Cleaning teams in offices, shops and stations need dry floors cleaned daily without a person behind a machine. They want a self-driving floor cleaning robot that sweeps, vacuums and dust-mops in one pass. It works indoors among people, so it must stop before stairs and blow out clean air. It returns to charging stations already installed. Cleaners empty it and change whatever fills up or wears without tools. If its battery dies, one person must be able to push it away.

| Need | Target or limit |
|---|---|
| Volume | 2,000 a year |
| Factory cost, with tooling spread over three years | €6,000 |
| Cleaned width | at least 650 mm |
| Length, width, height | 900 × 800 × 1,000 mm at most |
| U-turn | in a 1,100 mm aisle |
| Speed | at least 0.9 m/s |
| Ramps | 1 in 8 |
| Sills, crossed when not cleaning | 15 mm |
| Mass, ready to work | 105 kg at most |
| Dirt carried | 4 kg, with at least 10 L of fine dust |
| Suction with the inlet blocked | 0.24 bar |
| Supply | 24 V, 1,000 W nominal |
| Running time; recharge | 3 h; 3 h at most |
| Charging station | pads 175 and 275 mm above the floor, 69 mm right of the robot's centre; 25 A |
| Hands | 250 N leaning down and 190 N pushing where it is held; 200 N on the emergency stop |
| Foot | 300 N on anything worked by foot |

---

Positions are in millimetres: x to the robot's right, y forward from the middle of the body, z up from the floor.

**1. The aisle places the drive axle**
- Two driven wheels turn the robot on the spot. The side brushes are its farthest points. With the axle at y −125, their rims sweep √(230² + 425²) + 130 = 613. The rear corner with its foot pedal sweeps 364 on the other side, so a U-turn takes 978.
- A steered front wheel with the axle at the tail, y −300, would need 773 + 360 = 1,133, which is too much.
- An axle at y 0 would turn tighter, but the wheels would block the side through which the debris tray is emptied.

**2. Cleaned width without a wide body**
- Two 260 side brushes, 460 apart, sweep 720 and feed a 440 roller. They overlap its ends by 120.
- A rigid 650 roller would need a wider body and still could not reach along a wall. Tufts bend at door frames.
- The mop's steel plate is 600 wide, within the bumper's 614, so a pad cut to it would miss 50. The pad is 660 wide, with soft ends that bend at door frames, and its rounded edges leave 654 on the floor. Its corners sweep √(330² + 131²) = 355 in a turn, less than the pedal's 364.

**3. Two ways for the dirt**
- The roller throws litter into a tray. Air carries dust through a hose to a bag.
- Sending everything by air fails, because flat or long litter, wider than the bag's 35 mm inlet, jams there.
- The bag's room is about 257 × 156 × 315, less a 60 × 54 notch for the rising pipe: some 11.5 L.
- At 0.24 bar the chamber lid carries 0.278 × 0.192 × 24,000 = 1,280 N. Chamber and lid are therefore glass-filled nylon.
- Exhaust air passes a lined silencer and two H13 cartridges.

**4. Tools that follow the floor and leave it**
- The roller deck hangs on four 120 links. Gauge wheels set the bristles' bite to 2.5. The deck and mop actuators only pull, so both tools float.
- Three like self-locking actuators lift roller and mop by 30 and side brushes by 25. All tools together weigh an estimated 13 kg, or 128 N, against 300 N from one actuator.
- A 100 W motor at 2,300 rpm drives the roller through 12 and 36 teeth. That gives 1.2 N m, or 27 N of drag at the bristle tips.
- Each side brush has a 25 W worm gearmotor: 130 rpm and 1 N m.

**5. Torque for the ramp, grip at its foot**
- At the mass limit with full dirt, 109 kg on a 1 in 8 ramp needs 133 N, plus about 21 N for rolling. On 200 wheels that is 7.7 N m each. Gearless hub motors give 10 N m, 20 at peak, and have brakes.
- Each shaft's flats sit in a milled aluminium block, squeezed by a steel cap and four M8 bolts.
- Rigid rear castors would lift the drive wheels at the foot of a ramp. Trailing 210 behind the axle, they must rise 210 × tan 7.1° = 26. They ride on a sprung arm that gives 155 × sin 11° = 30.

**6. Three hours within the mass limit**
- The battery holds 24 V × 60 Ah = 1,440 Wh, or 480 W for three hours when new. As it fades with age, the mean load may be only 24 V × 18 A = 432 W.
- Lead-acid at about 35 Wh/kg would weigh 41 kg. Lithium iron phosphate weighs 15 kg. The extra 26 kg would bring a 91 kg robot to 117 kg.
- The battery stands close to the axle and slides out sideways.

**7. Leaning, pushing and stamping**
- A folding tube handle stands on two 40 × 2 steel posts. With 190 N at the upright handle, 603 above the middle deck, each post sees 190 × 603 / 2 = 57 N m, or 27 MPa.
- Toothed locks hold the handle every 30°.
- A pedal frees both wheel brakes through cables, even without power. It works only while held, unless a lock-on button is pressed in. Let go on a ramp, the robot would then roll away. A lever on the handle that frees the brakes only while gripped must replace the button; its force is to be worked out.
- Behind the emergency stop, two pillars carry the blow from the hood's hinges into the top deck.

**8. Seeing steps, people and the dock**
- Two drop sensors look over the bumper from z 246 and meet the floor 246 / tan 33° = 379 ahead of themselves. That is 455 ahead of the trailing front castor. A stop from 1 m/s takes an estimated 345.
- Two more drop sensors run just outside the line of the drive wheels, 285 ahead of them. That is 60 short of a stop, so a wheel could drop into a stairwell at the side. Another forward-looking pair must cover the wheels' tracks. Its brackets, in the crowded corners of the scanner's slot, and its sockets on the motion board are to be worked out.
- A laser scanner, three depth cameras, ultrasonic heads and a pressure-sensing edge inside the bumper watch for people and objects. An infrared receiver guides the robot onto the dock.
- The stop button's two contacts cut blower and drives through separate relays. The computer stays on.

**9. Processes that fit 2,000 a year and the cost**
- Frame plates are laser-cut S235, folded where needed and welded to sawn tube. Press tools would tie up money in some thirty different plates.
- Covers are moulded ABS, 3 mm thick. Thermoformed skins would need trimming and glued-on tabs. Moulded tabs lie along the draw, and only their screw eyes are drilled afterwards.
- The bumper is polypropylene, and the deck's sliding shoes are acetal.
- One hanger shape serves four places, and one knuckle half also serves four.

**10. Wires that move**
- A power board fuses the loads in groups. A motion board drives brushes and lifts.
- Heavy leads run low. The blower's leads climb on the left, and signals climb the front uprights.
- The leads to the roller motor and side brushes have slack for their lifts, and the hood's leads loop across its hinge.

**Making**
- Laser-cut and folded: chassis (5 mm), decks (3 mm), brackets, roller deck.
- Moulded: covers, tray, bag chamber, silencer, knuckles, pedal pad.
- Machined: axle blocks, bearing housings, roller stubs, guide rods.
- Pressed and sintered: handle locks.
- Bent: handle, battery straps.
- Die-cut: flaps, gaskets, filter foam.
- Bought: motors, blower, battery, actuators, castors, sensors, computer, brushes, filters.

**Assembly**
1. Weld and coat chassis, roller deck and upper frame.
2. Fit the castor arm, front castor, pedal, lifts and brush beam to the chassis.
3. Build the roller deck aside and hang it on its links. Then clamp in the hub motors, which would block the link screws.
4. Fit mop bar, rear castors, boards, straps, bumper and scanner bay.
5. Lower the upper frame on and bolt it down through driver holes in its decks.
6. Fit bag chamber, blower, silencer, computer and cameras.
7. Fit the panels and the top cover with its console. Put in the prefilter and bag, shut the chamber, then fit the hood and the handle.
8. Fit the base cover, battery, skirts, fine filters, roller, tray, side brushes and mop pad last. These come off for service with the panels, top cover and hood in place.

**Check against the brief**
- Cleaned width: met for sweeping, 720. Mopping 650 isn't shown: the pad lies 654 wide, but its plate presses only 600. How well the pad's soft ends wipe is to be tested; they may need a springy backing.
- Size: met. It is 800 × 720 × 875 with the handle folded. Swung back, the handle makes it about 875 long, and it passes 993 high on the way.
- U-turn: met, 978.
- Speed: met. 95.5 rpm on 200 wheels is 1.0 m/s.
- Ramp: met on torque and castor travel. Grip is to be tested.
- Sills: tools clear the floor by 25 or more. From a standstill, the 75 front castor needs a push of 1.3 times its load to climb 15, and the 68 rear ones 1.5 times. Whether a run-up is enough, or larger wheels are needed, is to be tested.
- Mass: met at 91 kg, to be confirmed on the scales.
- Dirt: about 11.5 L of dust, met. Carrying 4 kg is to be tested. The tray holds only about 0.6 L level with its low front wall, so litter needs frequent emptying. A larger tray is to be worked out, and the buyer asked how often cleaners can empty it.
- Suction: not shown. The blower's rated 24 kPa is just 0.24 bar, with nothing spare for leaks; a shortfall needs a stronger blower. The chamber under vacuum is to be tested.
- Supply: met nominally. The controller limits the sum to 42 A, or 1,008 W.
- Running time: to be tested. It holds only with the blower throttled; at 42 A the battery lasts 1.4 h. The controller holds the mean to 18 A, below 60 / 3 = 20 A, as the battery fades with age: three hours then take 54 Ah. A battery faded below 54 / 60 = 90% must be replaced. Cleaning at that suction is to be tested.
- Recharge: 60 Ah / 25 A = 2.4 h, or 2.6 h while the electronics draw 2 A. Whether the taper near full charge fits in the last 0.4 h is to be timed.
- Charging station: met. The contacts sit at both heights, 69 right of centre, and are rated 30 A for the 25 A.
- Hand and foot loads: the posts hold, at 27 of S235's 235 MPa. Handle joints, stop button and pedal are to be tested.
- Stairs: missed at the sides, to be tested ahead. Clean exhaust: to be tested. No sensor watches the floor behind, so the robot may reverse only at the charging station.
- People: stopping for them is to be tested. Scanner and cameras must see them in time, as the bumper gives only 7 of the 345 that a stop takes.
- Changes without tools: met for bag, filters, roller, side brushes, mop pad and drag strap, with thumb screws, magnets and turn-off vents; missed for the roller deck's belt, rubber flaps and sliding shoes, which need a hex key. Gauge wheels, tyres, castors and battery need tools too; whether a technician may change them is to be asked of the buyer. The strap hangs at the tail's left corner, as no hand would reach its screw under the middle. Flaps and shoes must clip on where a hand reaches them from the side or tail; how is to be worked out. The belt's guard must keep its screws, as it keeps fingers out of the running belt, so the belt must last as long as the robot.
- Pushing a dead robot: the brakes release without power. Missed on ramps, where the robot rolls away if let go. The effort is to be tested.
- Cost: not costed. Parts, labour and tooling over 6,000 robots must be priced before release. Laser-cut plates, like actuators and shared shapes serve it.
- Volume: the processes suit 2,000 a year.

**Trade-offs**
- The folded handle lies over the hood's hinge, so it must be swung back before the bag is changed.
- The roller deck passes the right tyre with only about 4 mm at its lowest, so welding needs a good jig.

The model that follows doesn't have the brake lever, the added drop sensors, the larger tray, and the clip-on flaps and shoes yet. I won't release it without them.

design.py (build123d, millimetres) builds the pieces and their assembly, and ends with product, the parts list, where each made piece names the folder of its shop programs. Its other words: bodies: what moves as one, the first standing still; joins: how the copies of a body hold; joints: a tree, each at 0 in the pose drawn; stops: copies that meet at the end of a range; loops: pins that close a linkage; couples: gears, screws, belts and cables; followers: pushed along until they touch; rolls: how it runs on the floor; springs: their two ends; cables: drawn only; order: each copy with the way it comes from, and how far; show: about six seconds of the product at work; along: threaded on before the wire is fixed; slings: cloth or cord fast to two bodies; yearly: how many are made in a year; spec: the ratings, loads, sizes and flows of such a product; drives: what moves each axis; tools: tool points with their payload; harnesses: wires and cables with their ends, holds and runs, cut to length. Part 1 of 6:

FILE: design.py
"""Autonomous dry floor cleaning robot: it sweeps, vacuums and dust-mops. +y is forward, +x its right side."""

import functools
import math

from build123d import *


# ---- Covers
WALL, SEAM, FAR = 3, 1, 1000
DRAFT, RIB_DRAFT, SHUT_OFF = 1.5, 0.6, 3  # the last, where a mould's halves shut on each other
COVE, ROOT_R = WALL / 2, WALL / 3  # radii in a moulding's inside corners; the smaller one behind a face that shows, lest it sink
HULL_ROWS = [(80, 291, 362, 0.72), (240, 290, 358, 0.72), (390, 285, 350, 0.7), (540, 274, 334, 0.66), (690, 256, 307, 0.6), (840, 219, 268, 0.52)]  # z, half width, nose, fullness
HULL_BACK, HULL_CORNER, RETURN_X = -207, 13, 212  # the covers clear the post sleeves by over 3, for the lean of a welded post
TAIL_ROWS = [(370, 229, -325), (540, 225, -318), (710, 221, -304)]  # z, half width, tail
TAIL_MID, TAIL_FULL, TAIL_EDGE = -185, 0.55, HULL_BACK - 4
BASE_ROWS = [(80, 281, -366, 0.68), (296, 286, -370, 0.68), (392, 225, -321, 0.55)]  # z, half width, tail, fullness
BASE_BLEND = 12
SKIRT_Z, WAIST_Z, STRIP_Z, LEDGE_Z, LEDGE_TOP = 92, 382, 675, 685, 707
FRONT_SEAM, SEAM_TURN = [(159, 150), (154, 380), (120, 475), (15, 587), (-85, 668), (-135, 860)], 35
WAIST_LINE = [(-300, WAIST_Z), (170, WAIST_Z), (290, 352), (400, 360)]
ROOF = [(-235, 700), (-42, 828), (8, 828), (330, 684)]  # side view of the top cover: y, z
RING, RING_EDGE = 18, 9
INSET = [(156, 225), (96, 661)]  # half width, z
SCOOP_FLOOR, SCOOP_FLARE = [(90, 334, 482), (47, 286, 622)], 35  # half width, y, z
SONAR_Z, SONAR_D, SONAR_SEAT = 412, 18.5, (24, 6)  # a hole for an M18 barrel in a seat that is flat on both sides
NOSE_SONARS, SIDE_SONAR = [(s * x, y, SONAR_Z) for s in (1, -1) for x, y in ((52, 349.2), (78, 348.3))], (288.5, -20, 278)
SLOT_Y, SLOT_Z, SLOT_RIM = 250, (198, 238), 6  # a groove sets off the rim over the slot
BUMPER_HALF, BUMPER_NOSE, BUMPER_BACK, BUMPER_R, BUMPER_Z, BUMPER_BEVEL, BUMPER_FLANGE = 307, 380, -95, 138, 54, (15, 20), 260
BRUSH_ARCH, DECK_ARCH = (70, 160, 82), (-26, 165)  # from x, to x, height; from y, to y: tray and roller are drawn out through it
TRAY_ARCH = (70, 122)  # to y, height: on the right, the tray also comes out with the deck lifted
BUMPER_SEAMS, GROOVE = (63, 90), (1.6, 0.6)  # two seams run down each front corner, at these angles; width, depth
BUMPER_TRAVEL = 7  # enough to flatten the sensing edge
BUMPER_MOUNTS = [(s * x, y) for s in (1, -1) for x, y in ((77, 335), (169, 325), (272, 125))]
VENT_X, VENT_Y, VENT_Z, VENT_YAW, VENT_D, VENT_DEPTH = 134, -303, 495, 13, 140, 16
VENT_HOLES = [(38, 35), (48, 21.5), (32, 21.5), (52, 7.5), (38, 7.5), (24.5, 7.5)]  # along and across a sector
BUTTON_Y, BUTTON_Z, PANEL_HOLE = -312, 492, 22.3  # IEC 60947-5-1 D22 mounting hole
DOCK_X, DOCK_Z, DOCK_SLOT, BEACON = 69, (175, 275), (18, 35), (189, 219)
NICHE_X, NICHE_Z, NICHE = 164, 137, (56, 26)
LABEL_AT, LABEL, LABEL_DEPTH = (-149, 226), (128, 124), 0.6  # the field for the rating label
DISH_AT, DISH = (254, 62, 592), (76, 54)  # a hand's hold in each side panel: the middle and the size of its floor
CREASE, CREASE_W, CREASE_DEPTH = [(206, 190), (195, 350), (150, 470), (92, 550)], 2.4, 0.7  # down each flank: y, z
PEDAL_BAY, PEDAL_BAY_Y = [(195, 70), (238, 188), (330, 188), (330, 70)], -284
CONSOLE_PLAN, CONSOLE_TAIL = [(203, -190), (203, -158), (132, -50)], -288
FACE_AT, FACE_TILT, FACE_T = (0, -142, 793), 22, 2
HOOD_ROWS = [(680, 232, 299, -14), (880, 190, 238, -4)]  # z, half width, nose, back
HOOD_TOP, HOOD_CROWN, HOOD_EDGE = [(-40, 867), (130, 850), (320, 762)], 1500, 22
HATCH_HALF, HATCH_Y, TIE_EYE = 168, (2, 244), (0, -0.5)
GRIP_Y, GRIP_HALF, GRIP_Z, PULL_HALF = (116, 178), 132, 806, 90
STOP_Y, STOP_Z = 54, 846
POD_HALF, POD_Y, POD_TOP, LEVEL_CAM_Z, CAM_WINDOW = 73, (246, 294), 738, 716, (70, 20)
TOP_CAM_Y, BROW = 212, (270, 70, 2)  # the recess over the pod: y, height, lean; it runs out upward
SCREW_WELLS, STUD_WELLS = [(s * 112, 243) for s in (1, -1)], [(s * 142, -222) for s in (1, -1)]  # the top cover is screwed under the hood, and pushed onto studs under the console
HINGE_X, HINGE_Y, HINGE_Z, HINGE_HOLES, HOOD_SWING = 70, -16, 833, (13, -13, 26), 100  # holes: to each side, behind, ahead
PILLARS, PILLAR = [(s * HINGE_X, HINGE_Y + HINGE_HOLES[1]) for s in (1, -1)], 160  # they lead a blow on the stop button from the hinges into the frame
RIB_T, STOP_RIBS = 1.4, 26  # at a rib's free edge; to each side of the stop button

# ---- Frame
CHASSIS_Z, CHASSIS_T, DECK_T, MID_Z, TOP_Z = 174, 5, 3, 375, 655  # upper faces
CHASSIS_UNDER = CHASSIS_Z - CHASSIS_T
POST_X, POST_Y, POST_D, POST_WALL = 250, -238, 40, 2
DECK_BACK = HULL_BACK + 8  # where both decks end inside the side covers
TAB_W, TAB_T, TAB_LIP, TAB_DRAFT, STUD_H, BASE_STUD_H, LOW_STUD_H, WELL_RISE = 24, 2.4, 8, 0.55, 9, 4, 3, 4
STUD_PLAY = 1.5  # over and under a tab on a tall stud: only one deck sets a cover's height
# Covers are held by shoulder screws in closed eyes. The shoulder seats on the frame and takes all the preload, and the head lies 0.1 or less over the plastic
COVER_SCREW, TAB_SHOULDER, EYE_D, EYE_LIP, WELL_D = (5, 6, 8, 13), TAB_T + 0.1, 8.5, 11, 14  # screw: thread, its length, shoulder, head
# A cover's upper tabs are screwed to the top deck, its lower ones slide onto keyhole studs; a skirt slides onto three and is locked by one screw from outside: x, y, seat
# The base cover slides onto studs above and is screwed from below, so that it comes off alone, and lays the dock contacts, the wheel driver and the hubs' plugs bare
BAY_Z, STRIP_SEAT = SLOT_Z[1] + DECK_T, STRIP_Z + 3.6
STRIP_TABS = [(s * 135, -281, STRIP_SEAT) for s in (1, -1)]
STRIP_LUG = [(9, -311), (4, -299)]  # half width, y: the light strip is gated on this lug, behind the rear panel
BASE_TABS = [(s * x, y, z) for s in (1, -1) for x, y, z in ((165, -341, CHASSIS_UNDER), (36, -305, MID_Z + BASE_STUD_H))]
SKIRT_TABS = [(243, 268, BAY_Z + STUD_H), (262, -150, MID_Z + LOW_STUD_H), (258, 100, MID_Z + LOW_STUD_H)]
SKIRT_SCREW = (271, 40, 355)
SIDE_TABS = [(260, -110, MID_Z + STUD_H), (254, 145, MID_Z + STUD_H), (236, -140, TOP_Z), (232, -30, TOP_Z)]
REAR_TABS = [(s * x, y, z) for s in (1, -1) for x, y, z in ((110, -298, MID_Z + STUD_H), (165, -243, TOP_Z))]
FRONT_TABS = [(s * x, y, z) for s in (1, -1) for x, y, z in ((174, 320, BAY_Z + STUD_H), (162, 312, MID_Z + STUD_H), (160, 270, TOP_Z))]
INSET_TABS = [(s * x, y, z) for s in (1, -1) for x, y, z in ((60, 335, BAY_Z + STUD_H), (70, 290, TOP_Z))]

LEG_AT, LEG, UPRIGHTS, UPRIGHT = (222, 218), 25, [(s * x, y) for s in (1, -1) for x, y in ((230, -182), (196, 180))], 20
FOOT_T, FOOT_BOLTS = 8, (38, 62)  # the bolts stand inboard of a post or leg
FOOT_Z = CHASSIS_Z + FOOT_T
BRACKET_T, SHEET_T = 4, 2
EDGE_BREAK = 0.3  # brushed onto the blanks that a hand meets and that are too long to tumble
LUG_DROP, DRIVER_HOLE = 42, 11  # from a deck's underside to the thread of a deck lug; holes in the decks for a straight driver
DECK_GROMMETS, DECK_GROMMET = [(s * 200, 100) for s in (1, -1)], (30, 23)  # hole, bore; beside the hatch, and over closed deck

# ---- Handle and pedal
KNUCKLE_Z, KNUCKLE_D, KNUCKLE_W, SOCKET_END, SOCKET_PIN = 748, 54, 20, 62, 45
HANDLE_D, HANDLE_WALL, HANDLE_BEND, HANDLE_PATH = 30, 1.5, 60, [(POST_X, 29), (POST_X, 96), (135, 230)]  # across, out from the knuckles
HANDLE_ANGLE, HANDLE_SWING = 26.5, 120
SOCKET_D = POST_D - 2 * POST_WALL - 0.3
# A toothed lock lies in the ribs of both halves of each knuckle; the blue button pushes it into the inner half, and it drops in again every 30 degrees
LOCK_TEETH, LOCK_RADII, LOCK_T, LOCK_WEB, LOCK_RIB, LOCK_TRAVEL = 12, (18.4, 23.4), 8, 2, 2.8, 4.5
WELL_R, WELL_Z, KNUCKLE_HUB, LOCK_SPRING = 11.3, 13, 10.2, (13, 1)  # the button's well and its floor; spring: outside, wire
LOCK_SEATS = WALL - WELL_Z, LOCK_T / 2 - LOCK_WEB
BUTTON_LEG = (8.2, 9.8, 2.5)  # inner face, outer face, half width
POST_TOP, SLEEVE_Z, SLEEVE_TAPER, LATCH_Z = KNUCKLE_Z - 30, (578, 716), (1, 9), 644
HOOKS, HOOK_HOLE, TAB_SEAT, LATCH_WALL = (-9, 9), 6, WALL + 1.15, 1.8
PEDAL_X, PEDAL_PIVOT, PEDAL_SWING, PEDAL_STOP = 258, (-240, 112), 13, 28
PAD_AT, PAD_YAW, PAD, PAD_SCREWS = (260, -329, 103), 28, (88, 44, 22), (-31, -17)
PEDAL_SPRING, PEDAL_SWITCH = (-268, 94, 158), (-264, 111)  # y, lower and upper z; y, z
# The pedal frees both hub brakes through Bowden cables, with or without power, and only while it is held down
# To push a dead robot, a lock-on button is pressed in as well. The pedal's load of 70 N or more pinches its pin; a tap of the foot takes that off, the pin springs out, and the brakes fall in
PEDAL_COIL, PEDAL_WIRE, PEDAL_LATCH, LATCH_STROKE = (10, 1.6), (-277, 105), (-268, 76), 5  # outside, wire; y, z; y, z
PLUNGER_BODY, PLUNGER_BUTTON = 13, (22, 7)  # length; diameter, height
SPLITTER_AT, RELEASE_X, RELEASE_ARM, RELEASE_SWING = (PEDAL_X + 3, -271), 201, 45, 10

# ---- Wheels
WHEEL_X, WHEEL_Y, WHEEL_D, WHEEL_W = 240, -125, 200, 50
AXLE_D, AXLE_FLATS, BLOCK_X, BLOCK, BLOCK_BOLTS, CAP_T = 17, 14, 184, (42, 70), (20, 32), 10
AXLE_SLOT, AXLE_SQUEEZE, CAP_Z = AXLE_D + 0.1, 0.3, (WHEEL_D - AXLE_FLATS) / 2
DOWEL, DOWEL_PITCH, DOWEL_DEPTH, BLOCK_THREAD = (6, 16), 56, 11, 12  # a dowel places each block, a diamond pin aligns it, and an M5 screw holds it until the axle is in
DIAMOND_SHANK, DIAMOND_D, DIAMOND_LAND, DIAMOND_W = 6.02, 5.96, 1, 4  # a p6 shank in an H7 hole; the lands stand across the line to the dowel, so the holes' distance may be 0.1 off either way
FRONT_CASTOR = dict(y=278, d=75, width=24, trail=33, height=100)
REAR_CASTOR = dict(y=-315, d=68, width=22, trail=20, height=88)
REAR_CASTOR_X, CASTOR_HOLES = 101, 46
# The rear castors ride on a sprung arm that gives 30 mm, so that the drive wheels keep their grip at the foot of an 8 degree ramp
ARM_HALF, ARM_Y, ARM_SWING, ARM_SPRING, SPRING_SEAT = 146, -180, 11, (28, 2.5), (22, 6)  # spring: outside, wire; seat: diameter, height
ARM_GAP, ARM_SHOULDER = 2, 10  # to each hanger: the bush's flange, and as much again for bends, welds and paint

# ---- Cleaning tools and their lifts
BRUSH_X, BRUSH_Y, BRUSH_D, BRUSH_TUFTS = 230, 300, 260, 20
TOOL_Z, BEAM_Y, MOP_Y, DECK_LIFT_Y, GUIDE_X = 72, 189, -236, 118, 120  # top of the brush beam and mop carrier
BRUSH_LIFT, MOP_LIFT, DECK_LIFT = 25, 30, 30
# At 0 the tools just touch a level floor. For work the lifts run on down: the side brushes' tufts bend, and deck and mop lie on the floor by their own weight
BRUSH_DROP, TOOL_DROP = 6, 8
GUIDE_D, GUIDE_LENGTH, BUSH_SCREWS, LIFT_SCREWS, LIFT_EYE, LIFT_PIN_Z = 12, 168, 32, 52, 6.5, 130
GUIDE_CHAMFER, GUIDE_THREAD = 0.8, 15
EYE_ROD_LENGTH = 142
BEAM_NOTCH = (8, 4)  # where the deck's skids pass the brush beam: half width, depth
DECK_FLOAT, MOP_SHOULDER = 23, 40  # their actuators only pull: at work the deck floats 8 down and 15 up, the mop 8 down and 29 up
GEARMOTOR_SCREWS = [(x, y) for x in (13, -29) for y in (14, -14)]
MOP_HALF, MOP_END, MOP_EDGES, MOP_T, MOP_SCREW_Z = 300, 30, (-256, -212), 10, 57  # the pad's soft ends stand out of its plate, and pass the bumper
MOP_SCREWS = [(s * x, MOP_SCREW_Z) for x in (12, 124) for s in (1, -1)]  # the outer two, ahead of the castors, keep the ends of the bar level within 0.6
MOP_GRIP, MOP_LIP, MOP_MAGNETS = 55, (200, 8), [(x, -231) for x in (-210, -70, 70, 210)]  # the pad's plate stands out of the bar, and is drawn out sideways; lip: half length, rise
MAGNET = (15, 4)
ROLLER_Y, ROLLER_D, ROLLER_LENGTH = 110, 90, 440
DECK_HALF, DECK_Y, DECK_Z, CHEEK_T = 224, (-20, 162), (12, 100), 4
BRISTLE_BITE, CHEEK_Z, GUARD_Z = 2.5, 9, 10  # the deck sinks so far onto its gauge wheels; the lower edges of the cheeks and of the belt guard
# A plastic shoe under each cheek runs 1.5 over the floor, closes the roller's room at the side, and meets a lip or stone before steel or guard can
SHOE_Z, SHOE_T, SHOE_TIP, SHOE_HALF, SHOE_W, SHOE_EYE, SHOE_SCREW = 4, 3.5, 13, (40, 55), 12, (42, 16), (4, 4, 5, 9)  # half lengths of the sole and over all; screw: thread, its length, shoulder, head
SKID_X, SKID_Z, SKID_WEB, SKID_NOSE, GAUGE_Y, GAUGE_D, GAUGE_W = 100, 6, (165.5, 173.5), (218, 24), 183, 28, 16
LINK_X, LINK_LENGTH, LINK_Y, LINK_Z = 80, 120, -36, (45, 88)  # outer face of the lugs; pivots on the deck
LINK_ANGLE = math.degrees(math.asin(DECK_LIFT / 2 / LINK_LENGTH))
HANGER_Y, HANGER_Z = LINK_Y - LINK_LENGTH * math.cos(math.radians(LINK_ANGLE)), [z + DECK_LIFT / 2 for z in LINK_Z]
MOTOR_Y, MOTOR_Z, MOTOR_SCREWS, BELT_X, BELT_W, BELT_PITCH, TEETH = 23, 133, 47, -250, 9, 5, (12, 36)
HOUSING_SCREWS, HOUSING_PILOT, GUARD_POSTS = 46, 34, [(8, 85), (98, 105)]
STUB_D, STUB_NOSES, STUB_DOG, STUB_PIN, STUB_ENDS = 16, (30, 34), 16, 16, (31, 12)  # drive and idler; the dog pin stands back from the nose's end
DOOR_OPENING, DOOR_SILL, DOOR_SCREWS = 72, 14, [(ROLLER_Y + a, 88) for a in (-34, 34)]  # the roller's bristles bend through the opening
RAMP_ANGLE, RAMP_GAP, RAMP_ENDS = 60, 1.5, (-9.6, 12)  # tangent to the roller
BEARING_6001, BEARING_6003 = (12, 17.1, 28, 8), (17, 22.8, 35, 10)  # bore, inner ring, outside, width
MOUTH_Z, FLAP_SCREWS, FLAP_STRIP = 38, (-195, -65, 65, 195), 16  # the hood's front wall ends 35 over the floor
FRONT_FLAP, REAR_FLAP = (MOUTH_Z + FLAP_STRIP / 2, 1), (22, 2)  # height of the screws, thickness
FINGERS, FINGER_SLIT, FINGER_GAP, GATE_GAP, GATES = 14, 3, 5, 16, (3, 5, 6, 7, 8, 10)  # gaps over the floor at work; the short fingers that form gates, where the side brushes deliver
TRAY_Y, TRAY_Z, TRAY_WALL, TRAY_LIP, SHELF_EDGE = (-16, 62), (14, 88), 2, 36, 63.5
TRAY_KEY, TRAY_LEAD, TRAY_MAGNET = 13, (16, 4), 16  # a bevel along its rear foot lets it in one way only; its nose tapers: length, depth; under the rim

# ---- Air path
HOSE_Y, HOSE_BORE, CUFF = 62, 40, 20
CHAMBER_Y, CHAMBER_HALF, CHAMBER_R, CHAMBER_Z, CHAMBER_WALL = 112, (138, 95), 28, 338, 3.5
CHAMBER_TOP, CHAMBER_COVE, CHAMBER_SCREW_X, CHAMBER_SCREW_PITCH = TOP_Z + CHAMBER_WALL, CHAMBER_WALL / 2, 158, 48
AIR_Z, BULKHEAD_Y, BLOWER_EARS, BOBBIN = 497, -5, 74, (15, 21)
CHAMBER_FLOOR, FLUTE_DEPTH, FLUTE_FLANK, FLUTE_TOP = CHAMBER_Z + CHAMBER_WALL, 6, 40, 630  # flutes stiffen the walls, and keep air ways open round the bag
INLET_Z, INLET_BORE, RISER_TOP, RISER_WALL = 622, 35, 598, 2  # the dirt rises in a pipe, and enters the bag at its top
COLLAR_Y, COLLAR_HALF, COLLAR_FOOT, COLLAR_T = HOSE_Y + 26.5, 26, 595, 2  # the bag's card collar
GRILLE, GRILLE_CELLS, PREFILTER_T = (176, 240, 10), (6, 8), 8
BULKHEAD_TIES, BULKHEAD_LUGS = [(0, AIR_Z + s * 72) for s in (1, -1)], [(s * 172, TOP_Z - DECK_T - LUG_DROP) for s in (1, -1)]  # x, z: screws into the chamber's wall, and into the top deck's lugs
BOX_HALF, BOX_BACK, FILTER_SEAT, FILTER_ENDS = (198, 87), -265, -55, (-49.6, -5.7)
CUP_FLAT = 66.3  # a flat on a filter cup's bead keeps the gate's stub clear of the vent
BOX_SCREWS = [(x, AIR_Z + s * z) for s in (1, -1) for x, z in ((-206, 55), (-70, 95), (70, 95), (206, 55))]
BLOWER_GLAND = (-165, 470)

# ---- Electrics and sensors but for the sensors' faces
RAIL = 30  # the battery slides out on its rails, over the right wheel
BATTERY_HALF, BATTERY_Y, BATTERY_Z, STRAP_X, STRAP_W, STRAP_FOOT = 145, (-160, 10), (CHASSIS_Z + RAIL, 364), 70, 30, 29
PAD_T, STRAP_Z = 10, BATTERY_Z[1] + 1.5  # the straps are a cage that the battery slides through
KEEPER_X, KEEPER_Z, KEEPER_SCREWS = BATTERY_HALF + 0.7 * PAD_T, MID_Z - DECK_T - LUG_DROP, (BATTERY_Y[0] - 16, BATTERY_Y[1] + 16)  # a bar across each end squeezes its pad by 30%
BOARD_T, BOARD_Z = 1.6, CHASSIS_Z + 10
POWER_AT, POWER_SIZE, MOTION_AT, MOTION_SIZE, LIGHT_AT = (-156, 117), (184, 104), (156, 107), (184, 124), (0, -270)
BLOWER_FUSE, FUSE_PEG = (-66, -3.4), 2.4  # the middle of its holder on the power board, and the hole for the holder's peg
LIGHT_EDGE, LIGHT_BACK = [(166, -19), (205, 20), (205, 46)], [(187, 46), (187, 32), (174, 19)]  # the light board's right half: it follows the strip to its ends
LIGHT_POSTS = [*STRIP_TABS, LIGHT_AT]
TRAY_SCREWS = [(s * 52, y) for s in (1, -1) for y in (80, 156)]
DRIVER_AT, DRIVER_SCREWS, COMPUTER_AT, COMPUTER_SCREWS = (-48, -304), (71, 36), (0, -120), (55, 62)
DOCK_SCREWS = [(DOCK_X + a, -332) for a in (-10, 10)]
BATTERY_SOCKET, DRIVER_TOP, TIE_MOUNT_H = (-BATTERY_HALF, -15, 290), CHASSIS_Z + 31, 4.5
BATTERY_BUS, DRAG_STRAP = (-BATTERY_HALF, -15, 245), (-190, -300)  # the strap hangs where a hand reaches it from the tail
BEACON_SCREWS, EDGE_START, EDGE_SCREWS = [(BEACON[0], y) for y in (-334, -322)], 70, [(x, 55) for x in (264, 282)]
CHASSIS_EARTH, DECK_EARTH, LUG_T = (-270, 96), (MOTOR_Y + 8, MOTOR_Z + 36), 1
UP, DOWN, RIGHT, LEFT, AHEAD, BACK = (0, 0, 1), (0, 0, -1), (1, 0, 0), (-1, 0, 0), (0, 1, 0), (0, -1, 0)
DRIVER_PORTS = {"supply": ("XT90", (-98, -272, DRIVER_TOP), UP, RIGHT), "bus": ("JST XH 2", (-76, -272, DRIVER_TOP), UP, RIGHT),
                **{side: ("Mini-Fit 2x6", (DRIVER_AT[0] + s * 64, DRIVER_AT[1], DRIVER_TOP - 13), (s, 0, 0), AHEAD) for side, s in (("Right", 1), ("Left", -1))}}
COMPUTER_PORTS = {**{name: (kind, (70, y, TOP_Z + 20), RIGHT, AHEAD) for name, kind, y in (("scanner", "RJ45", -80), ("level", "USB-A", -105), ("slanted", "USB-A", -130))},
                  "top": ("USB-A", (-30, -65, TOP_Z + 20), AHEAD, RIGHT), "display": ("USB-A", (-52, -65, TOP_Z + 20), AHEAD, RIGHT), "supply": ("Micro-Fit 2x2", (-42, -175, TOP_Z + 30), BACK, RIGHT)}
LIDAR_Y, RANGER_AT = 310, (220, 218)
# The front drop sensors hang in the roof of the scanner's slot, above its plane, and look out over the bumper, 17 clear of it. They see the floor 455 ahead of the castor;
# a stop from 1 m/s takes 345 on a floor of friction 0.4, with 50 ms to react. Those on the flanks run outside the drive wheels, 285 ahead of them
DROP_AT, DROP_TILT, DROP_SCREWS, DROP_FOOT_Y, DROP_NOTCH_Y, FLANK_DROP = (110, 321, 246), 57, 19, 294, 308, (276, 160)
GROMMETS = [(s * x, y) for s in (1, -1) for x, y in ((120, -190), (65, 198))]
BAY_SCREWS = [(x, 234) for x in (-125, 0, 125)]
CAM_FOOT = [(-64, y) for y in (244, 264)]
TOP_CAM_BOSSES = [(-62, y, 792) for y in (196, 216)]
CAMERAS = [((0, 287, LEVEL_CAM_Z), 0), ((0, 298.5, 640), -49), ((0, 209.5, 816.5), 67)]  # face, and how far it looks up: level, slanted, top
SCREEN, KNOB_V, KEYS = (204, 126), -114, (65, -90)
CLINCH = {4: 5.4, 5: 6.4, 6: 8.7}  # holes for self-clinching nuts, wherever a sheet is thinner than its screw
CLEAR = {3: 3.4, 4: 4.5, 5: 5.5, 6: 6.6, 8: 9}  # ISO 273, medium


# ---- Shapes that many pieces start from
def tan(degrees):
    return math.tan(math.radians(degrees))


def both(points):
    """An outline that is symmetric about its second axis, from its right half."""
    return [*points, *[(-p[0], *p[1:]) for p in reversed(points) if p[0]]]


def outline(points):
    """A face through the corners (u, v), or (u, v, radius)."""
    turn = sum(a[0] * b[1] - b[0] * a[1] for a, b in zip(points, [*points[1:], points[0]]))
    with BuildSketch() as sketch:
        Polygon(*[p[:2] for p in (points if turn > 0 else points[::-1])], align=None)
        for u, v, radius in (p for p in points if len(p) > 2 and p[2] > 0):
            fillet(sketch.vertices().sort_by_distance((u, v, 0))[0], radius)
    return sketch.face()


def prism(plane, points, start=-FAR, end=FAR):
    return Solid.extrude(plane.offset(start) * outline(points), plane.z_dir * (end - start))


def block(x0, x1, y0, y1, z0, z1):
    return Solid.make_box(abs(x1 - x0), abs(y1 - y0), abs(z1 - z0), Plane((min(x0, x1), min(y0, y1), min(z0, z1))))


def frustum(plane, *levels):
    """A ruled body through the levels (height over the plane, corners)."""
    return Solid.make_loft([(plane.offset(height) * outline(points)).outer_wire() for height, points in levels], ruled=True)


def oblong(half_u, half_v, radius, u=0, v=0):
    return [(u + a * half_u, v + b * half_v, radius) for a, b in ((1, -1), (1, 1), (-1, 1), (-1, -1))]


def rod(at, way, d, length, d_end=None):
    plane = Plane(at, z_dir=way)
    return Solid.make_cone(d / 2, d_end / 2, length, plane) if d_end else Solid.make_cylinder(d / 2, length, plane)


def turned(points):
    """A body of revolution about z through the corners (radius, z)."""
    return Solid.revolve(Plane.XZ * outline(points), 360, Axis.Z)


def slot(plane, length, width, start, end):
    with BuildSketch() as sketch:
        SlotOverall(max(length, width), min(length, width), rotation=90 * (width > length))
    return Solid.extrude(plane.offset(start) * sketch.face(), plane.z_dir * (end - start))


def facing(x, y, z):
    """An upright plane that faces the rear: u to the right, v up."""
    return Plane((x, y, z), (1, 0, 0), (0, -1, 0))


def folded(plane, path, t, start, end):
    """Sheet of thickness t that lies to the left of path, bent with an inner radius of t."""
    corners, near, far = [Vector(p) for p in path], [], []
    ways = [(b - a).normalized() for a, b in zip(corners, corners[1:])]
    for here, before, after in zip(corners, [ways[0], *ways], [*ways, ways[-1]]):
        a, b, turn = Vector(-before.Y, before.X), Vector(-after.Y, after.X), before.cross(after).Z
        other = here + (a + b) * (t / (1 + a.dot(b)))
        near.append((here.X, here.Y, t * ((turn > 0) * 2 + (turn < 0))))
        far.append((other.X, other.Y, t * ((turn < 0) * 2 + (turn > 0))))
    return prism(plane, near + far[::-1], start, end)


def holes(plane, *groups, start=-FAR, end=FAR):
    """Cutters for groups of round holes (diameter, places) square to a plane."""
    return [rod(plane.from_local_coords((*p[:2], start)), plane.z_dir, d, end - start) for d, places in groups for p in places]


def sharp(body, edges, inside=True):
    """Those of a body's edges that lie in a sharp inside corner, or else on an outside one."""
    edges, sides = {e for e in edges if e.length > 0.01}, {}
    for face in body.faces():
        for edge in (e for e in face.edges() if e in edges):
            sides.setdefault(edge, []).append(face.normal_at(edge @ 0.5))
    return ShapeList(edge for edge, (a, *b) in sides.items() if b and a.get_angle(b[0]) > 10 and (a.cross(b[0]).dot(edge % 0.5) < 0) == inside)


def brushed(sheet, t):
    """A piece of sheet whose outline is broken on both faces."""
    with BuildPart() as piece:
        add(sheet)
        flats = piece.faces().filter_by(lambda f: f.area > t * f.outer_wire().length / 2)
        chamfer(sharp(piece.part, [e for face in flats for e in face.outer_wire().edges()], inside=False), EDGE_BREAK)
    return piece.part


def sunk(body, recesses, under):
    """A skin with recesses in it. The wall's inside corners are rounded: round each floor on its outer face, and round each mouth on its inner one."""
    with BuildPart() as skin:
        add(body)
        add(recesses, mode=Mode.SUBTRACT)
        fillet(sharp(skin.part, skin.edges(Select.LAST)), COVE + under)
        if under == WALL:
            ends = {e for face in skin.faces().filter_by(GeomType.PLANE) for end in body.faces().filter_by(GeomType.PLANE) if face.is_coplanar(Plane(end)) for e in face.edges()}
            fillet(sharp(skin.part, set(skin.edges()) - set(body.edges()) - ends, inside=False), ROOT_R)
    return skin.part


def pair(u, v):
    return [(u, v), (-u, v)]


def around(at, du, dv):
    return [(at[0] + a * du, at[1] + b * dv) for a in (1, -1) for b in ((1, -1) if dv else (0,))]


def mirrored(places):
    return [(-p[0], *p[1:]) for p in places]


def polar(radius, degrees):
    return radius * math.cos(math.radians(degrees)), radius * math.sin(math.radians(degrees))


def board_holes(size, at=(0, 0)):
    return [(at[0] + a * (size[0] / 2 - 5), at[1] + b * (size[1] / 2 - 5)) for a in (-1, 0, 1) for b in (-1, 1)]


def cover_tabs(*seats):
    every = BASE_TABS + REAR_TABS + FRONT_TABS + INSET_TABS + SKIRT_TABS + SIDE_TABS + mirrored(SKIRT_TABS + SIDE_TABS)
    return [p for p in every if p[2] in seats]


def cover_screws(deck):
    return cover_tabs(deck, deck + LOW_STUD_H, deck + BASE_STUD_H, deck + STUD_H)


def camera_plane(number):
    at, pitch = CAMERAS[number]
    return Plane(at, (1, 0, 0), (0, *polar(1, pitch)))


def camera_screws(number):
    return [tuple(camera_plane(number).from_local_coords((0, v, -12.5)))[1:] for v in (-7, 7)]


# ---- The skin. Each body takes how far it lies under the outer face: 0 is the outside, WALL the room within.
def quadrant(z, half, mid, end, full):
    """A quarter of a plan from the flank to the nose or tail; full runs from 0, an ellipse, to 1, nearly square."""
    a, b, c = 0.33 + 0.57 * full, 0.63 + 0.37 * full, 0.87 + 0.13 * full
    return Edge.make_bezier(*[(half * u, mid + (end - mid) * v, z) for u, v in ((1, 0), (1, a), (c, b), (b, c), (a, 1), (0, 1))])


def nose_plan(z, half, nose, full, back, corner, draft=DRAFT):
    edges = []
    for s in (1, -1):
        start, lean = (s * (half - corner), back, z), tan(draft)
        edges += [Edge.make_line((0, back - lean * (half - corner), z), start),
                  Edge.make_bezier(start, (s * half, back + lean * corner, z), (s * half, back + corner, z)),
                  quadrant(z, s * half, back + corner, nose, full)]
    return Wire(edges)


def tail_plan(z, half, tail, full):
    return Wire([quadrant(z, half, TAIL_MID, tail, full), quadrant(z, -half, TAIL_MID, tail, full), Edge.make_line((-half, TAIL_MID, z), (half, TAIL_MID, z))])


@functools.cache
def hull(under):
    return Solid.make_loft([nose_plan(z, half - under, nose - under, full, HULL_BACK + under, HULL_CORNER - under, SHUT_OFF) for z, half, nose, full in HULL_ROWS])


@functools.cache
def tail(under):
    return Solid.make_loft([tail_plan(z, half - under, y + under, TAIL_FULL) for z, half, y in TAIL_ROWS])


def below_roof(under):
    """All that lies this far under the top cover's two slopes."""
    (y0, z0), (y1, z1), (y2, z2), (y3, z3) = ROOF
    rise, fall = math.atan2(z1 - z0, y1 - y0), math.atan2(z2 - z3, y3 - y2)
    return prism(Plane.YZ, [(y0, 0), (y0, z0 - under / math.cos(rise)), (y1 + under * math.tan(rise / 2), z1 - under, 24 - under), (y2 - under * math.tan(fall / 2), z2 - under, 24 - under),
                            (y3, z3 - under / math.cos(fall)), (y3 + 80, z3 - 60), (y3 + 80, 0)])


def behind_seam(side, gap):
    """All that lies behind the seam between the front shell and a side."""
    with BuildSketch() as sketch:
        with BuildLine():
            seam = Spline(*[(u + gap, z + gap) for u, z in FRONT_SEAM])
            Polyline(seam @ 1, (-FAR, (seam @ 1).Y), (-FAR, 0), ((seam @ 0).X, 0), seam @ 0)
        make_face()
    body = Solid.extrude(Plane.YZ.offset(-FAR) * sketch.face(), (2 * FAR, 0, 0)).rotate(Axis.Z, SEAM_TURN)
    return body if side > 0 else body.mirror(Plane.YZ)


def inset_field(gap):
    (foot, z0), (head, z1) = INSET
    return prism(Plane.XZ, both([(foot + gap, z0), (head + gap, z1 + gap, 26 + gap)]), -FAR, 0)


def screwed(places):
    return [p for p in places if p[2] in (CHASSIS_UNDER, TOP_Z, STRIP_SEAT)]


def tab_plane(place, way=RIGHT):
    """On a tab's seat; z points away from the frame."""
    return Plane(place, way, DOWN if place[2] == CHASSIS_UNDER else UP)


def tabs(places, way, within):
    """Tabs on the inside of a cover that is drawn off along way: whole where they are screwed, and forked for a stud."""
    root, tip = TAB_W / 2 + 1, TAB_W / 2
    whole = [(70, root), (-EYE_LIP, tip, 8), (-EYE_LIP, -tip, 8), (70, -root)]
    fork = [(70, root), (-TAB_LIP, tip, 3), (-TAB_LIP, 3.1, 1), (3, 2.7, 2.4), (3, -2.7, 2.4), (-TAB_LIP, -3.1, 1), (-TAB_LIP, -tip, 3), (70, -root)]
    lean = tan(TAB_DRAFT)
    wedge = prism(Plane.XZ, [(-12, 23 * lean), (71, -60 * lean), (71, TAB_T + 71 * lean), (-12, TAB_T - 12 * lean)], -20, 20)
    return [tab_plane(place, way) * (prism(Plane.XY, whole if place in screwed(places) else fork, -2, 5) & wedge) & within for place in places]


def with_eyes(moulding, places):
    """The eyes lie across the mould's draw, and are drilled in a jig."""
    with BuildPart() as cover:
        add(moulding)
        add([tab_plane(place) * rod((0, 0, -1), UP, EYE_D, TAB_T + 2) for place in screwed(places)], mode=Mode.SUBTRACT)
    return cover.part


def vent_plane(side):
    """On a vent's face; x points to the robot's flank, z out."""
    yaw = math.radians(VENT_YAW)
    return Plane((side * VENT_X, VENT_Y, VENT_Z), (side * math.cos(yaw), math.sin(yaw), 0), (side * math.sin(yaw), -math.cos(yaw), 0))


@functools.cache
def rear_body(under):
    dishes = [vent_plane(side) * rod((0, 0, -10), (0, 0, 1), VENT_D - 15 + 2.7 * under, 35, VENT_D + 48 + 2.7 * under) for side in (1, -1)]
    return sunk(tail(under), [*dishes, rod((0, BUTTON_Y + under, BUTTON_Z), (0, -1, 0), 34 + 0.8 * under, 20, 74 + 0.8 * under)], under)


def vent_opening(side):
    return Solid.extrude(Face(Wire.make_circle(VENT_D / 2 + 1.6, vent_plane(side))).translate((0, 40, 0)), (0, -90, 0))


def rear_moulding():
    with BuildPart() as panel:
        add(rear_body(0))
        add(rear_body(WALL), mode=Mode.SUBTRACT)
        add(band(WAIST_Z + STUD_PLAY, STRIP_Z), mode=Mode.INTERSECT)
        add([vent_opening(1), vent_opening(-1), rod((0, BUTTON_Y - 5, BUTTON_Z), (0, 1, 0), PANEL_HOLE, 20)], mode=Mode.SUBTRACT)
        add(tabs(REAR_TABS, (0, -1, 0), tail(WALL / 2)))
    return panel.part


def make_rear_panel():
    return with_eyes(rear_moulding(), REAR_TABS)


def band(z0, z1):
    """The field of a rear cover, which ends at the side panels."""
    return block(-FAR, FAR, -FAR, TAIL_EDGE, z0, z1)


def strip_field():
    low, high = STRIP_Z + 0.2, LEDGE_Z - 0.2
    return prism(Plane.YZ, [(-FAR, low), (-285, low), (TAIL_EDGE, low + 0.7), (TAIL_EDGE, high - 0.7), (-285, high), (-FAR, high)])


def strip_lug():
    (_, root), (_, tip) = STRIP_LUG
    return prism(Plane.XY, both(STRIP_LUG)) & prism(Plane.YZ, [(root, 0), (tip, 0), (tip, STRIP_Z + TAB_T), (root, STRIP_Z + WALL)])


def strip_moulding():
    with BuildPart() as strip:
        add(tail(0))
        add(tail(WALL), mode=Mode.SUBTRACT)
        add(strip_field(), mode=Mode.INTERSECT)
        add([*tabs(STRIP_TABS, (0, -1, 0), tail(WALL / 2)), strip_lug() & strip_field() & tail(WALL / 3)])
    return strip.part


def make_light_strip():
    return with_eyes(strip_moulding(), STRIP_TABS)


@functools.cache
def base_body(under):
    (z0, *foot), (z1, *crease), (z2, *neck) = BASE_ROWS
    with BuildPart() as body:
        add(Solid.make_loft([tail_plan(z, half - k * under, y + k * under, full) for z, k, (half, y, full) in ((z0, 1, foot), (z1 - under / 4, 1, crease), (z2, 1.13, neck))], ruled=True))
        fillet([e for e in body.edges().filter_by_position(Axis.Z, z1 - 2, z1 + 2) if e.center().Y < TAIL_MID - 1], BASE_BLEND - under)
    (xa, za), (xb, zb), (xc, _), _ = PEDAL_BAY
    bay = frustum(facing(0, PEDAL_BAY_Y + under, 0), *[(d, [(xa - g, za), (xb - g, zb + g, 10 + g), (xc, zb + g), (xc, za)]) for d, g in ((0, under - 2), (100, under - 2 + 100 * tan(SHUT_OFF)))])
    niches = [frustum(facing(side * NICHE_X, -353 + under, NICHE_Z), *[(d, oblong(NICHE[0] / 2 + g, NICHE[1] / 2 + g + d / 4, 7 + g, v=-d / 4)) for d, g in ((0, 0.75 * under - 3), (20, 0.75 * under + 2))]) for side in (1, -1)]
    return sunk(body.part, [bay, *niches], under)


def post_notch(side):
    """Where a post comes through the shoulder; open to the front."""
    half = POST_D / 2 + 1.5
    return prism(Plane.XY, [(side * (POST_X + a), POST_Y + b, r) for a, b, r in ((-60, 60, 0), (-60, -half, 0), (half, -half, half - 1), (half + (half + 60) * tan(SHUT_OFF), 60, 0))], BASE_ROWS[1][0] + 6, FAR)


def base_moulding():
    with BuildPart() as cover:
        add(base_body(0))
        add(base_body(WALL), mode=Mode.SUBTRACT)
        add(band(SKIRT_Z, WAIST_Z), mode=Mode.INTERSECT)
        add([post_notch(1), post_notch(-1)], mode=Mode.SUBTRACT)
        with BuildSketch(facing(0, PEDAL_BAY_Y + 10, 0)):
            with Locations(*[(DOCK_X, z) for z in DOCK_Z]):
                RectangleRounded(*DOCK_SLOT, 4)
            with Locations(BEACON):
                SlotOverall(22, 10, rotation=90)
            with Locations((PEDAL_X - 12, SKIRT_Z)):
                RectangleRounded(48, 52, 4)  # for the pedal's lever
        extrude(amount=120, mode=Mode.SUBTRACT)
        add(prism(facing(LABEL_AT[0], -340, LABEL_AT[1]), oblong(LABEL[0] / 2, LABEL[1] / 2, 4), 0, 50) - base_body(LABEL_DEPTH), mode=Mode.SUBTRACT)
        add(tabs(BASE_TABS, (0, -1, 0), base_body(WALL / 2)))
    return cover.part


def make_base_cover():
    return with_eyes(base_moulding(), BASE_TABS)


@functools.cache
def hull_wall():
    return hull(0) - hull(WALL)


@functools.cache
def crease():
    with BuildSketch() as sketch:
        with BuildLine():
            near, far = (Spline(*[(y + s * CREASE_W / 2, z) for y, z in CREASE]) for s in (-1, 1))
            Line(near @ 0, far @ 0)
            Line(near @ 1, far @ 1)
        make_face()
    return Solid.extrude(Plane.YZ.offset(240) * sketch.face(), (70, 0, 0)) - hull(CREASE_DEPTH)


@functools.cache
def rim_groove():
    (width, depth), z = GROOVE, SLOT_Z[1] + SLOT_RIM
    return block(-320, 320, SLOT_Y, 400, z, z + width) - hull(depth)


def dish(under):
    with BuildPart() as body:
        add(frustum(Plane(DISH_AT, AHEAD, RIGHT), *[(d, oblong(DISH[0] / 2 + g, DISH[1] / 2 + g, 14 + g)) for d in (-under, 24) for g in [d / 2 + 1.12 * under]]))
        fillet(body.faces().sort_by(Axis.X)[0].edges(), COVE + under / 2)
    return body.part


def return_cut(side):
    """Behind, a side cover turns in toward the rear panel as far as this, which leaves the wheel its room."""
    return prism(Plane.XZ, [(side * x, z) for x, z in ((0, 0), (277, 0), (277, 250), (RETURN_X, 300), (RETURN_X, FAR), (0, FAR))], 0, FAR)


def side_field(points):
    """The field of the right side cover from its side view."""
    return prism(Plane.YZ, points, 150, 320) - return_cut(1)


def skirt_field():
    top, back = SLOT_Z[0] + SEAM, BUMPER_BACK - BUMPER_TRAVEL
    return side_field([(-300, SKIRT_Z), (back, SKIRT_Z), (back + 2, top - BUMPER_BEVEL[1]), (back + 2 + BUMPER_BEVEL[0], top), (SLOT_Y, top), (SLOT_Y, SLOT_Z[1]), (400, SLOT_Z[1]), *WAIST_LINE[::-1]])


def sonar_seat(place, out):
    return rod(place, -Vector(out), *SONAR_SEAT, SONAR_SEAT[0] - 0.15)


def skirt_well(under):
    x, y, z = SKIRT_SCREW
    return rod((x + WALL - under, y, z), RIGHT, WELL_D + 2 * under, 20, WELL_D + 2 + 2 * under)


@functools.cache
def make_right_skirt():
    with BuildPart() as skirt:
        add(hull_wall())
        add(skirt_field(), mode=Mode.INTERSECT)
        add(behind_seam(1, -SEAM / 2), mode=Mode.INTERSECT)
        add([sonar_seat(SIDE_SONAR, RIGHT), skirt_well(WALL) & hull(WALL / 2)])
        add([crease(), rim_groove(), skirt_well(0), *holes(Plane.YZ, (SONAR_D, [SIDE_SONAR[1:]]), (EYE_D, [SKIRT_SCREW[1:]]))], mode=Mode.SUBTRACT)
        add(tabs(SKIRT_TABS, (1, 0, 0), hull(WALL / 2)))
    return skirt.part


def make_left_skirt():
    with BuildPart() as skirt:
        add(make_right_skirt())
        mirror(about=Plane.YZ, mode=Mode.REPLACE)
    return skirt.part


@functools.cache
def side_moulding():
    with BuildPart() as panel:
        add(hull_wall())
        add(side_field([*[(y, z + 0.6) for y, z in WAIST_LINE], (400, 900), (-300, 900)]), mode=Mode.INTERSECT)
        add(below_roof(RING + SEAM), mode=Mode.INTERSECT)
        add(behind_seam(1, -SEAM / 2), mode=Mode.INTERSECT)
        add(dish(WALL) & hull(WALL / 2))
        fillet(sharp(panel.part, panel.edges(Select.LAST)), ROOT_R)
        add([dish(0), crease()], mode=Mode.SUBTRACT)
        add(tabs(SIDE_TABS, (1, 0, 0), hull(WALL / 2)))
        fillet(sharp(panel.part, panel.edges(Select.LAST)), ROOT_R)
    return panel.part


def make_right_panel():
    return with_eyes(side_moulding(), SIDE_TABS)


def make_left_panel():
    with BuildPart() as panel:
        add(make_right_panel())
        mirror(about=Plane.YZ, mode=Mode.REPLACE)
    return panel.part


LIP = facing(0, 310, INSET[1][1] - 4)  # backs the inset panel's upper edge


def front_moulding():
    with BuildPart() as shell:
        add(hull_wall())
        add(below_roof(RING + SEAM) - block(-FAR, FAR, -FAR, FAR, -1, SLOT_Z[1]), mode=Mode.INTERSECT)
        for side in (1, -1):
            add(behind_seam(side, SEAM / 2), mode=Mode.SUBTRACT)
        add([inset_field(SEAM / 2), rim_groove()], mode=Mode.SUBTRACT)
        add(tabs(FRONT_TABS, (0, 1, 0), hull(WALL / 2)))
        fillet(sharp(shell.part, shell.edges(Select.LAST)), ROOT_R)
        add([prism(LIP, oblong(10, 9, 3, v=4.5), 0, TAB_T), prism(LIP, oblong(9, 3.5, 2, v=9), -1.5, 0)])
        add(holes(LIP, (4, [(0, 0)]), start=0, end=TAB_T), mode=Mode.SUBTRACT)
    return shell.part


def make_front_shell():
    return with_eyes(front_moulding(), FRONT_TABS)


@functools.cache
def inset_body(under):
    """The nose with the scoop through which the slanted camera sees the floor."""
    (foot, y0, z0), (head, y1, z1) = SCOOP_FLOOR
    up = Vector(0, y1 - y0, z1 - z0)
    floor = Plane((0, y0, z0), (-1, 0, 0), (0, up.Z, -up.Y))
    wide, high = tan(SCOOP_FLARE), tan(22)
    levels = [(d, both([(foot + d * wide + 1.25 * under + (0.6 * d + 1.15 * under) * (foot - head) / up.length, -0.6 * d - 1.15 * under), (head + d * wide + 1.25 * under - (d * high + under) * (foot - head) / up.length, up.length + d * high + 1.1 * under, 6 + under + d / 3)])) for d in (-under, 50)]
    return sunk(hull(under), frustum(floor, *levels), under)


def inset_moulding():
    with BuildPart() as panel:
        add(inset_body(0))
        add(inset_field(-SEAM / 2) - block(-FAR, FAR, -1, FAR + 1, 0, SLOT_Z[1]), mode=Mode.INTERSECT)
        add(inset_body(WALL), mode=Mode.SUBTRACT)
        add([sonar_seat(place, AHEAD) for place in NOSE_SONARS])
        with BuildSketch(facing(0, 400, 0)):
            with Locations(*[(x, z) for x, _, z in NOSE_SONARS]):
                Circle(SONAR_D / 2)
            with Locations((0, SCOOP_FLOOR[1][2] + 14)):
                SlotOverall(CAM_WINDOW[0], 14)
        extrude(amount=200, mode=Mode.SUBTRACT)
        add(tabs(INSET_TABS, (0, 1, 0), hull(WALL / 2)))
    return panel.part


def make_inset_panel():
    return with_eyes(inset_moulding(), INSET_TABS)


FACE = Plane(FACE_AT, (1, 0, 0), (0, -tan(FACE_TILT), 1))  # the console's face, under its glass


def console_plan(under):
    (half, mid), (_, shoulder), (brow, front) = CONSOLE_PLAN
    with BuildSketch() as sketch:
        add(outline(both([(half - under, mid), (half - under, shoulder - 0.3 * under, 50 - under), (brow - 0.54 * under, front - under, 40 - under)])))
    edges = [e for e in sketch.edges() if e.center().Y > mid + 1]
    return Wire([*edges, *[quadrant(0, s * (half - under), mid, CONSOLE_TAIL + under, 0.12) for s in (1, -1)]])


def console(under):
    """The island that carries the screen."""
    with BuildPart() as body:
        add(Solid.make_loft([console_plan(under + (z - LEDGE_TOP) * tan(4)).translate((0, 0, z)) for z in (LEDGE_Z + 5, 850)], ruled=True))
        split(bisect_by=FACE.offset(-under), keep=Keep.BOTTOM)
        fillet(body.faces().sort_by(Axis(FACE.origin, FACE.z_dir)).filter_by(GeomType.PLANE).filter_by(FACE)[-1].edges(), 5 - under)
    return body.part


def pod(under):
    """The level camera's housing on the nose."""
    with BuildPart() as body:
        add(frustum(Plane.XY, *[(z, oblong(POD_HALF + g - under, (POD_Y[1] - POD_Y[0]) / 2 + g - under, 20 + g - under, v=sum(POD_Y) / 2)) for z, g in ((LEDGE_Z + 5, 1), (POD_TOP - under, -1))]))
        fillet(body.faces().sort_by(Axis.Z)[-1].edges(), 9 - under)
    return body.part

@functools.cache
def top_body(under):
    with BuildPart() as ledge:
        add(Solid.make_loft([tail_plan(z, TAIL_ROWS[-1][1] + g - under, TAIL_ROWS[-1][2] - g + under, TAIL_FULL) for z, g in ((TOP_Z - 15, 6), (LEDGE_TOP - under, 2))], ruled=True))
        fillet(ledge.faces().sort_by(Axis.Z)[-1].edges().filter_by(lambda e: e.center().Y < TAIL_MID - 1), 7 - under)
        add(frustum(Plane.XY, *[(z - under, oblong(half + under, deep + under, 4 + under, v=-316)) for z, half, deep in ((LEDGE_TOP - 11, 24, 10), (LEDGE_TOP + 6, 50, 25))]), mode=Mode.SUBTRACT)
    with BuildPart() as body:
        add(hull(under))
        add(below_roof(under), mode=Mode.INTERSECT)
        roof = body.faces().filter_by(lambda f: f.geom_type != GeomType.BSPLINE and f.center().Z > LEDGE_Z)
        fillet([e for f in roof for e in f.edges() if e.geom_type != GeomType.LINE or abs(e.center().X) > 1], RING_EDGE - under)
        add([ledge.part, console(under), pod(under)])
        fillet(sharp(body.part, body.edges().filter_by(lambda e: e.center().Y > POD_Y[0] or e.center().Z > LEDGE_TOP - under - 0.5)), COVE + under / 2)
        for places, floor in ((SCREW_WELLS, TOP_Z), (STUD_WELLS, TOP_Z + WELL_RISE)):
            add([rod((x, y, floor + WALL - under), (0, 0, 1), WELL_D + 2 * under, 130, WELL_D + 4 + 2 * under) for x, y in places], mode=Mode.SUBTRACT)
            if under == WALL:
                fillet(sharp(body.part, body.edges(Select.LAST), inside=False), COVE)
    return body.part


def under_top():
    """All that lies below the top cover's rim, but for its wells."""
    with BuildPart() as body:
        add([below_roof(RING), block(-FAR, FAR, -FAR, 0, 0, LEDGE_Z)])
        add([rod((x, y, TOP_Z - 5), (0, 0, 1), WELL_D + 11, 130) for x, y in SCREW_WELLS + STUD_WELLS], mode=Mode.SUBTRACT)
    return body.part


def level_window():
    return slot(facing(0, POD_Y[1], LEVEL_CAM_Z), *CAM_WINDOW, -200, WALL + 2)


def boss(x, y, z, up, length, d):
    """A screw boss whose free end lies at z, and which grows toward its root."""
    return rod((x, y, z), (0, 0, up), d, length, d + 2 * length * tan(RIB_DRAFT))


def pilot(x, y, z, up, depth, d):
    return rod((x, y, z), (0, 0, up), d, depth, d - 2 * depth * tan(RIB_DRAFT))


def rib(x, y, z, half_x, half_y, height):
    """A rib whose free edge lies at z, and which grows toward its root above."""
    return frustum(Plane.XY, *[(z + h, [(x + a * (half_x + h * tan(RIB_DRAFT)), y + b * (half_y + h * tan(RIB_DRAFT))) for a, b in ((1, -1), (1, 1), (-1, 1), (-1, -1))]) for h in (0, height)])


def make_top_cover():
    crest = ROOF[1][1]
    screws = [(s * HINGE_X + a * HINGE_HOLES[0], HINGE_Y + HINGE_HOLES[1]) for s in (1, -1) for a in (1, -1)]
    with BuildPart() as cover:
        add(top_body(0))
        add(under_top(), mode=Mode.SUBTRACT)
        add(top_body(WALL), mode=Mode.SUBTRACT)
        add([boss(x, y, crest - 11, 1, 9.5, 8.4) for x, y in screws])
        add([pilot(x, y, crest + 1, -1, 13, 3.5) for x, y in screws], mode=Mode.SUBTRACT)
        add([rib(x, y, TOP_Z + PILLAR, *halves, crest - WALL / 2 - TOP_Z - PILLAR) for x, y in PILLARS for halves in ((10, RIB_T / 2), (RIB_T / 2, 10))])
        with BuildSketch(Plane.XY.offset(LEDGE_TOP)):
            add(outline(both([(HATCH_HALF, HATCH_Y[0], 15), (HATCH_HALF, 170, 40), (135, 229, 25), (88, 229, 6), (84, HATCH_Y[1] - 3, 4)])))
            with Locations(TIE_EYE):
                Circle(6.5, mode=Mode.SUBTRACT)
            add(outline(both([(92, -265, 24), (92, -222, 4), (124, -222, 6), (124, -68, 12)])))  # under the console's glass
        extrude(amount=200, mode=Mode.SUBTRACT)
        add([level_window(), *holes(Plane.XY, (EYE_D, SCREW_WELLS), (10, STUD_WELLS), (4, [TIE_EYE]))], mode=Mode.SUBTRACT)
    return cover.part


@functools.cache
def hood_body(under):
    side_view = Edge.make_three_point_arc(*[(0, y, z) for y, z in HOOD_TOP])
    centre, radius = side_view.arc_center, side_view.radius - under
    with BuildPart() as crown:  # a barrel about x
        with BuildSketch(Plane.XY):
            with BuildLine():
                arc = RadiusArc((-260, radius - 260 ** 2 / HOOD_CROWN / 2), (260, radius - 260 ** 2 / HOOD_CROWN / 2), HOOD_CROWN)
                Polyline(arc @ 1, (260, 0), (-260, 0), arc @ 0)
            make_face()
        revolve(axis=Axis.X, revolution_arc=180)
    with BuildPart() as body:
        add(Solid.make_loft([nose_plan(z, half - under, nose - under, 0.3, back + under + 3, 40 - under) for z, half, nose, back in HOOD_ROWS], ruled=True))
        add(crown.part.translate(centre), mode=Mode.INTERSECT)
        fillet(body.faces().sort_by(Axis.Z)[-1].edges(), HOOD_EDGE - under)
        brow = Plane((0, BROW[0] - under, POD_TOP), (-1, 0, 0), (0, 1, tan(BROW[2])))
        add(frustum(brow, *[(d, both([(POD_HALF - 4 + g, -70), (POD_HALF + g, BROW[1] + g)])) for d, g in ((0, under / 2), (25, under / 2 + 16))]), mode=Mode.SUBTRACT)
    grip = frustum(Plane.XY, *[(z, oblong(GRIP_HALF + g, (GRIP_Y[1] - GRIP_Y[0]) / 2 + g, 6 + g, v=sum(GRIP_Y) / 2)) for z, g in ((GRIP_Z - under, under - 1), (GRIP_Z + 60, under + 1))])
    return sunk(body.part, [grip, rod((0, STOP_Y, STOP_Z - under), (0, 0, 1), 68 + under, 30, 116 + under)], under)


def under_hood():
    """All that lies below the hood's rim, which arches over the camera's pod and the hinges."""
    arches = [prism(Plane.XZ, both([(POD_HALF + 10, 600), (POD_HALF + 2, POD_TOP + 2, 10)]), -FAR, -POD_Y[0] + 10)]
    arches += [prism(facing(s * HINGE_X, 0, 0), both([(22, 800), (20, HINGE_Z + 0.5)]), 0, 30) for s in (1, -1)]
    return below_roof(-SEAM) + arches
